**Hand-over after customer visit: FM band-stop filter**

The customer sells wideband receivers to radio hobbyists. Near a city, strong FM broadcast stations overload the receiver and bury weak signals on other bands. They want a small filter with two coaxial sockets, to go between antenna and receiver. It must work without a power supply.

**Electrical**
- Used between 50 ohm equipment, either way round.
- Stop 87.5 to 108 MHz by at least 25 dB everywhere in the band.
- Lose no more than 2 dB up to 60 MHz, and from 140 MHz to 2.5 GHz.
- Pass 100 mA at 5 V DC, for antenna amplifiers fed through the cable.
- Some users also transmit at low power: 0.5 W continuous, at any frequency.

**Must mate with**
- Standard SMA male plugs on both sockets, to IEC 61169-15: thread 1/4-36 UNS, pin 0.90 to 0.94 mm.
- On the socket, the standard wants a mouth of 4.60 to 4.67 mm and a reference plane 1.88 to 1.98 mm deep.
- Users tighten these plugs to 0.57 N m.

**Size and handling**
- No more than 65 x 15 x 8 mm without plugs, so that it fits the receiver's pouch.
- No more than 8 g, because it often hangs from the receiver's socket on a plug-to-plug adapter.
- A snagged cable pulls with 80 N along its axis, or 15 N sideways at the socket's end. The other socket may be screwed to the receiver.

**Environment**
- Indoors or in a dry equipment box, -20 to +60 °C.

**Commercial**
- 20,000 a year.
- They will sell it at about 20 euros, so our works cost should stay under 8 euros. They don't want every unit adjusted by hand.

## Design

## What the brief really asks

The filter must stop a band about 20 MHz wide, yet pass signals on both sides of it and direct current. Three load cases matter:

- 80 N along the cable.
- 15 N sideways with the other socket screwed to a receiver.
- 0.57 N m from the plug's nut.

## Stopping one band and passing both sides

| Option | Result |
|---|---|
| High-pass filter | Loses everything below the FM band, and the DC |
| One series trap to ground | A 220 nH coil of Q 35 has 148/35 = 4.2 ohms at resonance: 20 log(1 + 25/4.2) = 17 dB, at one frequency only |
| Trap, tank, trap | About 17 dB at mid-band, estimated with the outer values below |
| **Four traps and three tanks, alternating** | About 50 dB across the band, estimated |

I take the seven-arm ladder. Each trap is a coil and a capacitor in series from line to ground. Each tank is a coil and a capacitor in parallel across a break in the line. The order is symmetric, so either end can be the input.

| Arm | Coil, capacitor | Resonance |
|---|---|---|
| Outer traps | 220 nH, 10 pF | 107.3 MHz |
| Inner traps | 150 nH, 15 pF | 106.1 MHz |
| Outer tanks | 43 nH, 75 pF | 88.6 MHz |
| Middle tank | 33 nH, 91 pF | 91.8 MHz |

The traps cover the band's top and the tanks its bottom. Direct current runs through the tank coils, rated 0.8 A, while the trap capacitors keep it from ground.

The cost aim and the wish for no hand adjustment rule out air-wound coils that are tuned on test. Fixed chips must therefore be accurate. Errors of 5% in both parts move a resonance by 5%, about 5 MHz. With 2% coils and 1% capacitors the shift is 1.5%, or 1.6 MHz. The capacitors are C0G: over 40 K their 30 ppm/K changes the value by 0.12%. An X7R part may change by 15%, which moves its resonance by about 8 MHz.

## Where the sockets go

| Layout | At the brief's limits |
|---|---|
| Sockets standing on the board | 9.5 + 1.6 = 11.1 mm high, against 8 |
| Both sockets at one end | Nuts 9.2 mm across corners set the pitch; with a 6.5 mm flange that makes 15.7 mm, against 15 |
| **One socket on each end of the board** | 36 + 2 x 9.5 = 55 mm long |

A stiff metal case loses on mass. In 1 mm aluminium, 38 x 13.3 x 8 mm outside so that it just holds the board, it weighs (4,043 - 2,441) mm³ x 2.7 mg/mm³ = 4.3 g, which brings the filter to about 9 g. A thin sheet-metal can may be light enough, but it adds cost, and the filter lives in the dry. Damp alone doesn't justify it, but the side pull below does.

## Fitting seven arms on 36 mm

The jacks' pads end 4.2 mm in from each end, which leaves 27.6 mm. Traps at a pitch of 7.9 mm span 23.7 mm, with the tanks between them. The chips are size 0603, which keeps stray inductance and capacitance low towards 2.5 GHz.

Each trap's chips lie end to end across the board, from the line towards the same edge. The line therefore runs 1 mm off centre, and the board needs only 11.3 mm of width. With the line central and the same edge margin it would need 13.3 mm.

The line is 1.3 mm wide with 0.5 mm gaps to ground. I estimate 65 ohms; 50 ohms would need about 1.9 mm. At worst the mismatch looks like 65²/50 = 84.5 ohms, which reflects 26% of the voltage and costs 0.3 dB. I accept that within the 2 dB.

## Keeping cable forces off the centre joint

Each jack has four 1 mm square legs that straddle the board and are soldered to ground pads on both faces. The flange butts on the board's end. The coupling torque puts 570/(4 x 3.07) = 46 N on each leg. Over the 0.5 mm before the solder starts, that bends the leg to 46 x 1.34 x 0.5/0.167 = about 185 MPa at a corner, as the force lies askew to its faces. Two upper legs alone would see about 310 MPa, roughly the yield of free-cutting brass.

The slot between the legs is 1.73 mm, for a board of 1.6 mm held within 0.1 mm.

## Meeting the plug in the right order

The outer conductors must butt first. The reference plane is 1.93 mm deep; the insulator lies 0.10 mm behind it and the contact 0.15 mm. A 1.27 mm contact in a 4.1 mm bore filled with PTFE gives 60/√2.1 x ln(4.1/1.27) = 48.5 ohms.

The contact's fingers are closed to 0.85 mm just behind their lead-in, so they grip a 0.90 to 0.94 mm pin. The insulator seats on a step in the body and the contact on a cone in the insulator. Both therefore resist the push of a plug.

## Materials and processes

| Piece | Material | Process | What it asks of the shape |
|---|---|---|---|
| Board | FR4, two copper layers | Etched, drilled and routed in panels | Copper 0.5 mm from the edge; 0.3 mm vias in 0.6 mm pads |
| Jack body, 2 | Brass C360, gold plated | Turned from round bar; flats, legs and slot milled in one set-up | Neck below the thread's root; flange corners left turned at 8.8 mm |
| Insulator, 2 | PTFE | Turned and drilled from rod | Stepped hole, all worked from the front |
| Contact, 2 | Beryllium copper, gold plated | Bought | Coned shoulder and barb |
| 14 chips | Wire-wound coils, C0G capacitors | Bought, placed by machine, reflowed | All on one face, one size |
| 10 joints at the jacks | SAC305 wire | Soldered with an iron | Pads 2.3 mm wide under 1 mm legs |

FR4 serves the cost aim; a low-loss laminate would mainly help above the range we need. The jacks are a weaker case. 40,000 bodies a year suit bar turning, but a complete stock jack of these sizes fits the same pads and is probably cheaper.

## Order of assembly

1. Print paste, place the chips, reflow, and separate the boards without bending them.
2. Press each contact into its insulator, then the insulator into its body. Gauge the mating face: the press lengthens the PTFE, which has only 0.1 mm to spare.
3. Slide the jacks onto the board until the flanges butt.
4. Solder the tails and upper legs, turn the board over, and solder the lower legs.
5. Wash, check continuity, and sweep every filter.

## Check against the brief

| Target | Verdict |
|---|---|
| 25 dB from 87.5 to 108 MHz | To be tested; estimated 33 dB with all parts at their worst limits |
| Loss of 2 dB at most | To be tested; estimated 1.8 dB at worst |
| 100 mA DC | Met; the tank coils are rated 0.8 A and the trap capacitors 100 V |
| 0.5 W at any frequency | **Missed from 70 to 130 MHz** |
| SMA ports | Mouth and plane met, at 4.62 mm and 1.93 mm deep; to be tested that the pressed insulator stays behind the plane |
| 0.57 N m | **Missed if the torque passes through the board**; the flange must be held while tightening |
| 65 x 15 x 8 mm | To be checked with the can and the larger coils; 55 x 11.3 x 6.6 mm over the solder without them |
| 8 g | To be checked, as can and larger coils must share the 3 g left; about 5 g so far, of which the two brass bodies are 2.8 g |
| 80 N along the cable | Met: the axis is 1.385 mm above the board's middle, so 80 x 1.385/4.82 + 80/18.1 = 27 MPa, or 0.11% strain at the chips with a laminate of 24 GPa, against a usual limit of 0.2% |
| 15 N sideways | **Missed with the far end screwed down** |
| -20 to +60 °C, dry | To be tested; nothing seals the board |
| 8 euros | Not costed; FR4 and fixed chips serve it, but the can adds to it. Jacks, populated board, can and assembly work must be priced before release |

**Power.** At 0.5 W and resonance, the first trap's coil carries 10 V/54.2 ohms = 0.18 A and takes 0.14 W. An 0603 chip sheds about 0.1 W. A steady carrier from 70 to 130 MHz must stay under 0.25 W. Larger coils would run cooler but add strays. Before release the coils must go up to a size that sheds clearly more than 0.1 x 0.5/0.25 = 0.2 W inside the can at 60 °C, or a 0.5 W transmitter can overheat one; their heat and the loss up to 2.5 GHz have to be tested, and the board may grow. Reception is unaffected.

**Side pull.** The outermost chips sit 39 mm from the pull. Then 15 x 39.35/4.82 = 122 MPa, or 0.5% strain, against a usual chip limit of 0.2%. That limit is reached at about 6 N, so a heavy cable needs support. Before release the thin sheet-metal can must be added, closed all round and soldered to both flanges, to carry the bending, which can crack the chips, and the plug's torque past the board. Its wall and joints have to be worked out within the 3 g left, and the filter tested with it on. The model doesn't show either change yet: it has no can, and its coils are still size 0603.

**Tightening.** Torque passed through the board shears it at 570/(0.3 x 11.3 x 1.6²) = 66 MPa and twists it under the chips, hence the held flange until the can is there.

**Air band.** At 118 MHz the filter loses an estimated 4 to 6 dB. The brief doesn't ask for this band, but the customer should know.

design.py (build123d, millimetres) builds the pieces and their assembly, and ends with product, the parts list, where each made piece names the folder of its shop programs. Its other words: joins: how the copies of a body hold; order: each copy with the way it comes from, and how far; in_place: wound, tied or threaded where it sits; yearly: how many are made in a year; spec: the ratings, loads, sizes and flows of such a product.

FILE: design.py
"""FM band-stop filter, 87.5 to 108 MHz: a seventh-order LC ladder between two SMA jacks."""

from math import radians, tan

from build123d import *


# Board
BOARD_W, BOARD_L, BOARD_T = 11.3, 36, 1.6  # the thickness is over the copper and within 0.1, for the jacks' slots
PAD_SETBACK = 0.5  # copper stays back from the routed edge
PAD_END = 4.2  # from the board's end to the inner end of a jack's pads
GROUND_PAD_X, GROUND_PAD_W = 3.1, 2.3
SIGNAL_PAD_W = 1.3

# The ladder from the far jack to the near one: four series traps to ground, three parallel tanks in the line.
TRAP_COIL, TANK_COIL, CAPACITOR = "2% 0.3A wire-wound Q35", "2% 0.8A wire-wound Q35", "100V 1% C0G"  # Q at 100 MHz
OUTER_TRAP = f"220nH {TRAP_COIL}", f"10pF {CAPACITOR}"  # 107.3 MHz
INNER_TRAP = f"150nH {TRAP_COIL}", f"15pF {CAPACITOR}"  # 106.1 MHz
OUTER_TANK = f"43nH {TANK_COIL}", f"75pF {CAPACITOR}"  # 88.6 MHz
MIDDLE_TANK = f"33nH {TANK_COIL}", f"91pF {CAPACITOR}"  # 91.8 MHz
TRAPS = [OUTER_TRAP, INNER_TRAP, INNER_TRAP, OUTER_TRAP]
TANKS = [OUTER_TANK, MIDDLE_TANK, OUTER_TANK]
OHMS, WATTS = 50, 1  # in the passbands; from 70 to 130 MHz the coils bear a steady carrier of a quarter of that power

# Artwork
PITCH = 7.9  # from trap to trap, and from tank to tank
LINE_X, LINE_W, LINE_GAP, LINK_W = 1, 1.3, 0.5, 0.8
TANK_SPREAD = 0.9  # a tank's two chips lie this far to each side of the line
TRAP_L_X, TRAP_C_X = 0.2, -2.9
POUR_LEFT = -1
TANK_BAY_X, TANK_BAY_L = 3.3, 4.1  # the ground pour stands back round tanks and traps
TRAP_BAY_X, TRAP_BAY_L = -3.3, 2.6
VIA_D, VIA_DRILL, VIA_PITCH, VIA_INSET = 0.6, 0.3, 1, 0.4

# Edge-mount SMA jack; it starts at the board's end and points along +y
REACH = 9.5
FLANGE, FLANGE_T, CORNERS_D = 6.5, 1.5, 8.8  # four flats on a turned collar
NECK_D, NOSE_BREAK = 5.35, 0.1
THREAD_FROM, THREAD_TO = 4.2, 8.4
LEG, LEG_L = 1, 3.8
SLOT = 1.73  # between the upper and the lower legs
TAIL_D, TAIL_L = 0.8, 3.5
BACK_D = 3.6  # the bore where it leaves the flange

# Mating face: SMA female to IEC 61169-15, thread 1/4-36 UNS-2A
THREAD_D, THREAD_PITCH = 6.35, 25.4 / 36
MOUTH_D, MOUTH_DEPTH = 4.62, 1.93
BORE_D, CONTACT_D = 4.1, 1.27
SOCKET_D, SOCKET_DEPTH, SOCKET_LEAD = 0.95, 3, 0.1
SLIT_W, SLIT_L = 0.15, 2.6  # leaves two spring fingers
FINGER_SET = 0.05  # each finger is closed so far, and grips the plug's 0.92 pin
INSULATOR_RECESS, CONTACT_RECESS = 0.1, 0.15  # behind the reference plane, so that the outer conductors meet first

# Press fits in the jack: the contact seats in the insulator, the insulator in the body, and the soldered tail keeps both there
SHOULDER_Y = 1  # bore, insulator and contact all step down here
SLEEVE_D, SPIGOT_D = BORE_D + 0.04, BACK_D - 0.05
SLEEVE_LEAD, SLEEVE_LEAD_ANGLE = 0.3, 20
TAIL_HOLE_D, GRIP_D, FINGER_ROOM_D, SINK_D = 0.85, 1.25, 1.3, 1.5  # the insulator's hole from back to front
POINT_ANGLE = 118  # of the steps in that hole, which lead the tail in, and of the contact's shoulder
BARB_D, BARB_Y, BARB_L = 1.4, 3.5, 0.8  # bites into the insulator

# Solder
SKIN = 0.1  # over legs and tail
TAIL_FILLET_R = 0.6

REFERENCE_PLANE = REACH - MOUTH_DEPTH
INSULATOR_END, CONTACT_END = REFERENCE_PLANE - INSULATOR_RECESS, REFERENCE_PLANE - CONTACT_RECESS
RUN_OUT = (THREAD_D - NECK_D) / 2
SLEEVE_TIP_D = SLEEVE_D - 2 * SLEEVE_LEAD * tan(radians(SLEEVE_LEAD_ANGLE))
POINT_RISE = tan(radians(90 - POINT_ANGLE / 2))
SEAT_TIP = SHOULDER_Y - TAIL_D / 2 * POINT_RISE
FINGER_ROOM_TIP = CONTACT_END - SLIT_L - FINGER_ROOM_D / 2 * POINT_RISE
LEG_X = (FLANGE - LEG) / 2
SLOT_Z = -FLANGE / 2 + LEG + SLOT / 2
SEAM = (SLOT - BOARD_T) / 2
PAD_L = PAD_END - PAD_SETBACK
PAD_MID = PAD_SETBACK + PAD_L / 2
AXIS_Z = FLANGE / 2 + SKIN
BOARD_TOP = AXIS_Z + SLOT_Z + BOARD_T / 2
AXIS_OVER_BOARD = AXIS_Z - BOARD_TOP
ALONG_Y = Plane(origin=(0, 0, 0), x_dir=(1, 0, 0), z_dir=(0, 1, 0))


def make_board():
    """The bare board, underside at z = 0."""
    with BuildPart() as board:
        with BuildSketch():
            Rectangle(BOARD_W, BOARD_L)
        extrude(amount=BOARD_T)
    return board.part


def make_jack_body():
    """Flange, threaded barrel with a stepped bore, and four legs that straddle the board."""
    neck, crest = NECK_D / 2, THREAD_D / 2
    with BuildPart() as body:
        with BuildSketch(ALONG_Y):
            Rectangle(FLANGE, FLANGE)
            Circle(CORNERS_D / 2, mode=Mode.INTERSECT)
        extrude(amount=FLANGE_T)
        with BuildSketch(Plane.XZ):
            with Locations((0, SLOT_Z)):
                with GridLocations(2 * LEG_X, LEG + SLOT, 2, 2):
                    Rectangle(LEG, LEG)
            Circle(CORNERS_D / 2, mode=Mode.INTERSECT)
        extrude(amount=LEG_L)
        with BuildSketch():
            Polygon((0, FLANGE_T), (neck, FLANGE_T), (neck, THREAD_FROM), (crest, THREAD_FROM + RUN_OUT),
                    (crest, THREAD_TO - RUN_OUT), (neck, THREAD_TO), (neck, REACH), (0, REACH), align=None)
        revolve(axis=Axis.Y)
        chamfer(body.edges().group_by(Axis.Y)[-1], NOSE_BREAK)
        with Locations(ALONG_Y.offset(REACH)):
            CounterBoreHole(BACK_D / 2, BORE_D / 2, REACH - SHOULDER_Y)
            Hole(MOUTH_D / 2, MOUTH_DEPTH)
    return body.part


def make_jack_insulator():
    """PTFE sleeve from the flange's back to just behind the reference plane; its shoulder seats on the step in the body."""
    with BuildPart() as insulator:
        with BuildSketch():
            Polygon((0, 0), (SPIGOT_D / 2, 0), (SPIGOT_D / 2, SHOULDER_Y), (SLEEVE_TIP_D / 2, SHOULDER_Y),
                    (SLEEVE_D / 2, SHOULDER_Y + SLEEVE_LEAD), (SLEEVE_D / 2, INSULATOR_END), (0, INSULATOR_END), align=None)
            for radius, tip in ((GRIP_D / 2, SEAT_TIP), (FINGER_ROOM_D / 2, FINGER_ROOM_TIP)):
                Polygon((0, tip), (radius, tip + radius * POINT_RISE), (radius, INSULATOR_END), (0, INSULATOR_END),
                        align=None, mode=Mode.SUBTRACT)
        revolve(axis=Axis.Y)
        with Locations(ALONG_Y.offset(INSULATOR_END)):
            CounterSinkHole(TAIL_HOLE_D / 2, SINK_D / 2, counter_sink_angle=90)
    return insulator.part


def make_jack_contact():
    """Centre contact: a solder tail, a coned shoulder, a barb, and a slit socket. A pin on the socket's floor presses it in."""
    tail, shank, socket = TAIL_D / 2, CONTACT_D / 2, SOCKET_D / 2
    root, floor, throat = CONTACT_END - SLIT_L, CONTACT_END - SOCKET_DEPTH, socket - FINGER_SET
    with BuildPart() as contact:
        with BuildSketch():
            Polygon((0, -TAIL_L), (tail, -TAIL_L), (tail, SHOULDER_Y), (shank, SEAT_TIP + shank * POINT_RISE),
                    (shank, BARB_Y - BARB_L), (BARB_D / 2, BARB_Y), (shank, BARB_Y), (shank, root),
                    (shank - FINGER_SET, CONTACT_END), (throat + SOCKET_LEAD, CONTACT_END),
                    (throat, CONTACT_END - SOCKET_LEAD), (socket, root), (socket, floor), (0, floor), align=None)
        revolve(axis=Axis.Y)
        with BuildSketch(ALONG_Y.offset(CONTACT_END)):
            Rectangle(SLIT_W, CONTACT_D)
        extrude(amount=-SLIT_L, mode=Mode.SUBTRACT)
    return contact.part


def make_right_leg_solder():
    """Fillet from a ground pad up over its leg; the origin is the middle of the board's end, on its face."""
    crown_l = LEG_L + SKIN - PAD_SETBACK
    with BuildPart() as solder:
        with BuildSketch():
            with Locations((GROUND_PAD_X, -PAD_MID)):
                Rectangle(GROUND_PAD_W, PAD_L)
        with BuildSketch(Plane.XY.offset(SEAM + LEG + SKIN)):
            with Locations((LEG_X, -PAD_SETBACK - crown_l / 2)):
                Rectangle(LEG + 2 * SKIN, crown_l)
        loft()
        fillet(solder.edges().group_by(Axis.Z)[-1], 2 * SKIN)
        with BuildSketch(Plane.XZ):
            with Locations((LEG_X, SEAM + LEG / 2)):
                Rectangle(LEG, LEG)
        extrude(amount=LEG_L, mode=Mode.SUBTRACT)
    return solder.part


def make_left_leg_solder():
    """The same fillet on the other side of the jack."""
    return mirror(make_right_leg_solder(), Plane.YZ)


def make_tail_solder():
    """Bead over the contact's tail, on the signal pad."""
    with BuildPart() as solder:
        with BuildSketch():
            with Locations((0, -PAD_MID)):
                SlotOverall(PAD_L, SIGNAL_PAD_W, rotation=90)
        extrude(amount=AXIS_OVER_BOARD + TAIL_D / 2 + SKIN)
        fillet(solder.edges().group_by(Axis.Z)[-1], TAIL_FILLET_R)
        with BuildSketch(Plane.XZ):
            with Locations((0, AXIS_OVER_BOARD)):
                Circle(TAIL_D / 2)
        extrude(amount=TAIL_L, mode=Mode.SUBTRACT)
    return solder.part


if __name__ == "__main__":
    board, body, insulator, contact = make_board(), make_jack_body(), make_jack_insulator(), make_jack_contact()
    right_solder, left_solder, tail_solder = make_right_leg_solder(), make_left_leg_solder(), make_tail_solder()
    ends = [Rot(Z=turn) * Pos(Y=BOARD_L / 2) for turn in (0, 180)]
    jacks = [end * Pos(Z=AXIS_Z) for end in ends]
    tops = [end * Pos(Z=BOARD_TOP) for end in ends]
    undersides = [top * Pos(Z=-BOARD_T) * Rot(Y=180) for top in tops]
    assembly = Compound(children=[
        Location((0, 0, BOARD_TOP - BOARD_T)) * board,  # Board-1
        *[place * body for place in jacks],  # Jack body
        *[place * insulator for place in jacks],  # Jack insulator
        *[place * contact for place in jacks],  # Jack contact
        *[place * right_solder for place in tops + undersides],  # Right leg solder
        *[place * left_solder for place in tops + undersides],  # Left leg solder
        *[place * tail_solder for place in tops],  # Tail solder
    ])

SOLDER = {"bought": "solder wire SAC305", "material": "tin", "finish": "tin"}  # tin with 3% silver and 0.5% copper
BEADS = [(f"Tail solder-{n}", f"Jack contact-{n}") for n in (1, 2)]
BEADS += [(f"{hand} leg solder-{n + face}", f"Jack body-{n}") for face in (0, 2) for n in (1, 2) for hand in ("Right", "Left")]


def jack_steps(n, way):
    """A jack is pressed together aside, the contact first, then slid onto the board's end."""
    press = {"from": [0, way, 0], "travel": REACH + LEG_L}
    return [
        {"group": f"core {n}", "steps": [{"put": [f"Jack insulator-{n}"]}, {"put": [f"Jack contact-{n}"], **press}]},
        {"group": f"jack {n}", "steps": [{"put": [f"Jack body-{n}"]}, {"put": [f"@core {n}"], **press}]},
        {"put": [f"@jack {n}"], "from": [0, way, 0], "travel": LEG_L + 1},
    ]


product = {
    "name": "FM band-stop filter, 87.5 to 108 MHz",
    "yearly": 20000,
    "pieces": {
        "Board": {"folder": "board", "material": "FR4", "finish": "purple mask"},
        "Jack body": {"folder": "jack_body", "material": "brass C360", "finish": "gold"},
        "Jack insulator": {"folder": "jack_insulator", "material": "PTFE", "finish": "white plastic"},
        "Jack contact": {"bought": "SMA socket contact with solder tail", "material": "beryllium copper", "finish": "gold"},
        "Right leg solder": SOLDER,
        "Left leg solder": SOLDER,
        "Tail solder": SOLDER,
    },
    "joins": [
        *[[f"Jack insulator-{n}", f"Jack {other}-{n}", "press"] for n in (1, 2) for other in ("body", "contact")],  # each against a shoulder
        *[[bead, wetted, "solder"] for bead, lead in BEADS for wetted in (lead, "Board-1")],
    ],
    "order": [
        {"put": ["Board-1"]},
        *jack_steps(1, 1),
        *jack_steps(2, -1),
        *[{"put": [bead], "in_place": "poured"} for bead, _ in BEADS],  # melted on from wire with an iron
    ],
    "spec": {
        "size": [BOARD_L + 2 * REACH, BOARD_W, FLANGE + SKIN],
        "grams": 5,
        "watts": WATTS,  # the most signal power that passes; there is no supply
        "mates": [[f"Jack body-{n}", "1/4-36"] for n in (1, 2)],
        "loads": [
            {"on": "Jack body-1", "newtons": 90, "way": [0, 1, 0]},  # a pull on the cable
            {"on": "Jack body-1", "newtons": 20, "way": [0, 0, -1], "at": [0, BOARD_L / 2 + REACH, AXIS_Z]},  # the cable pulled aside
        ],
    },
}
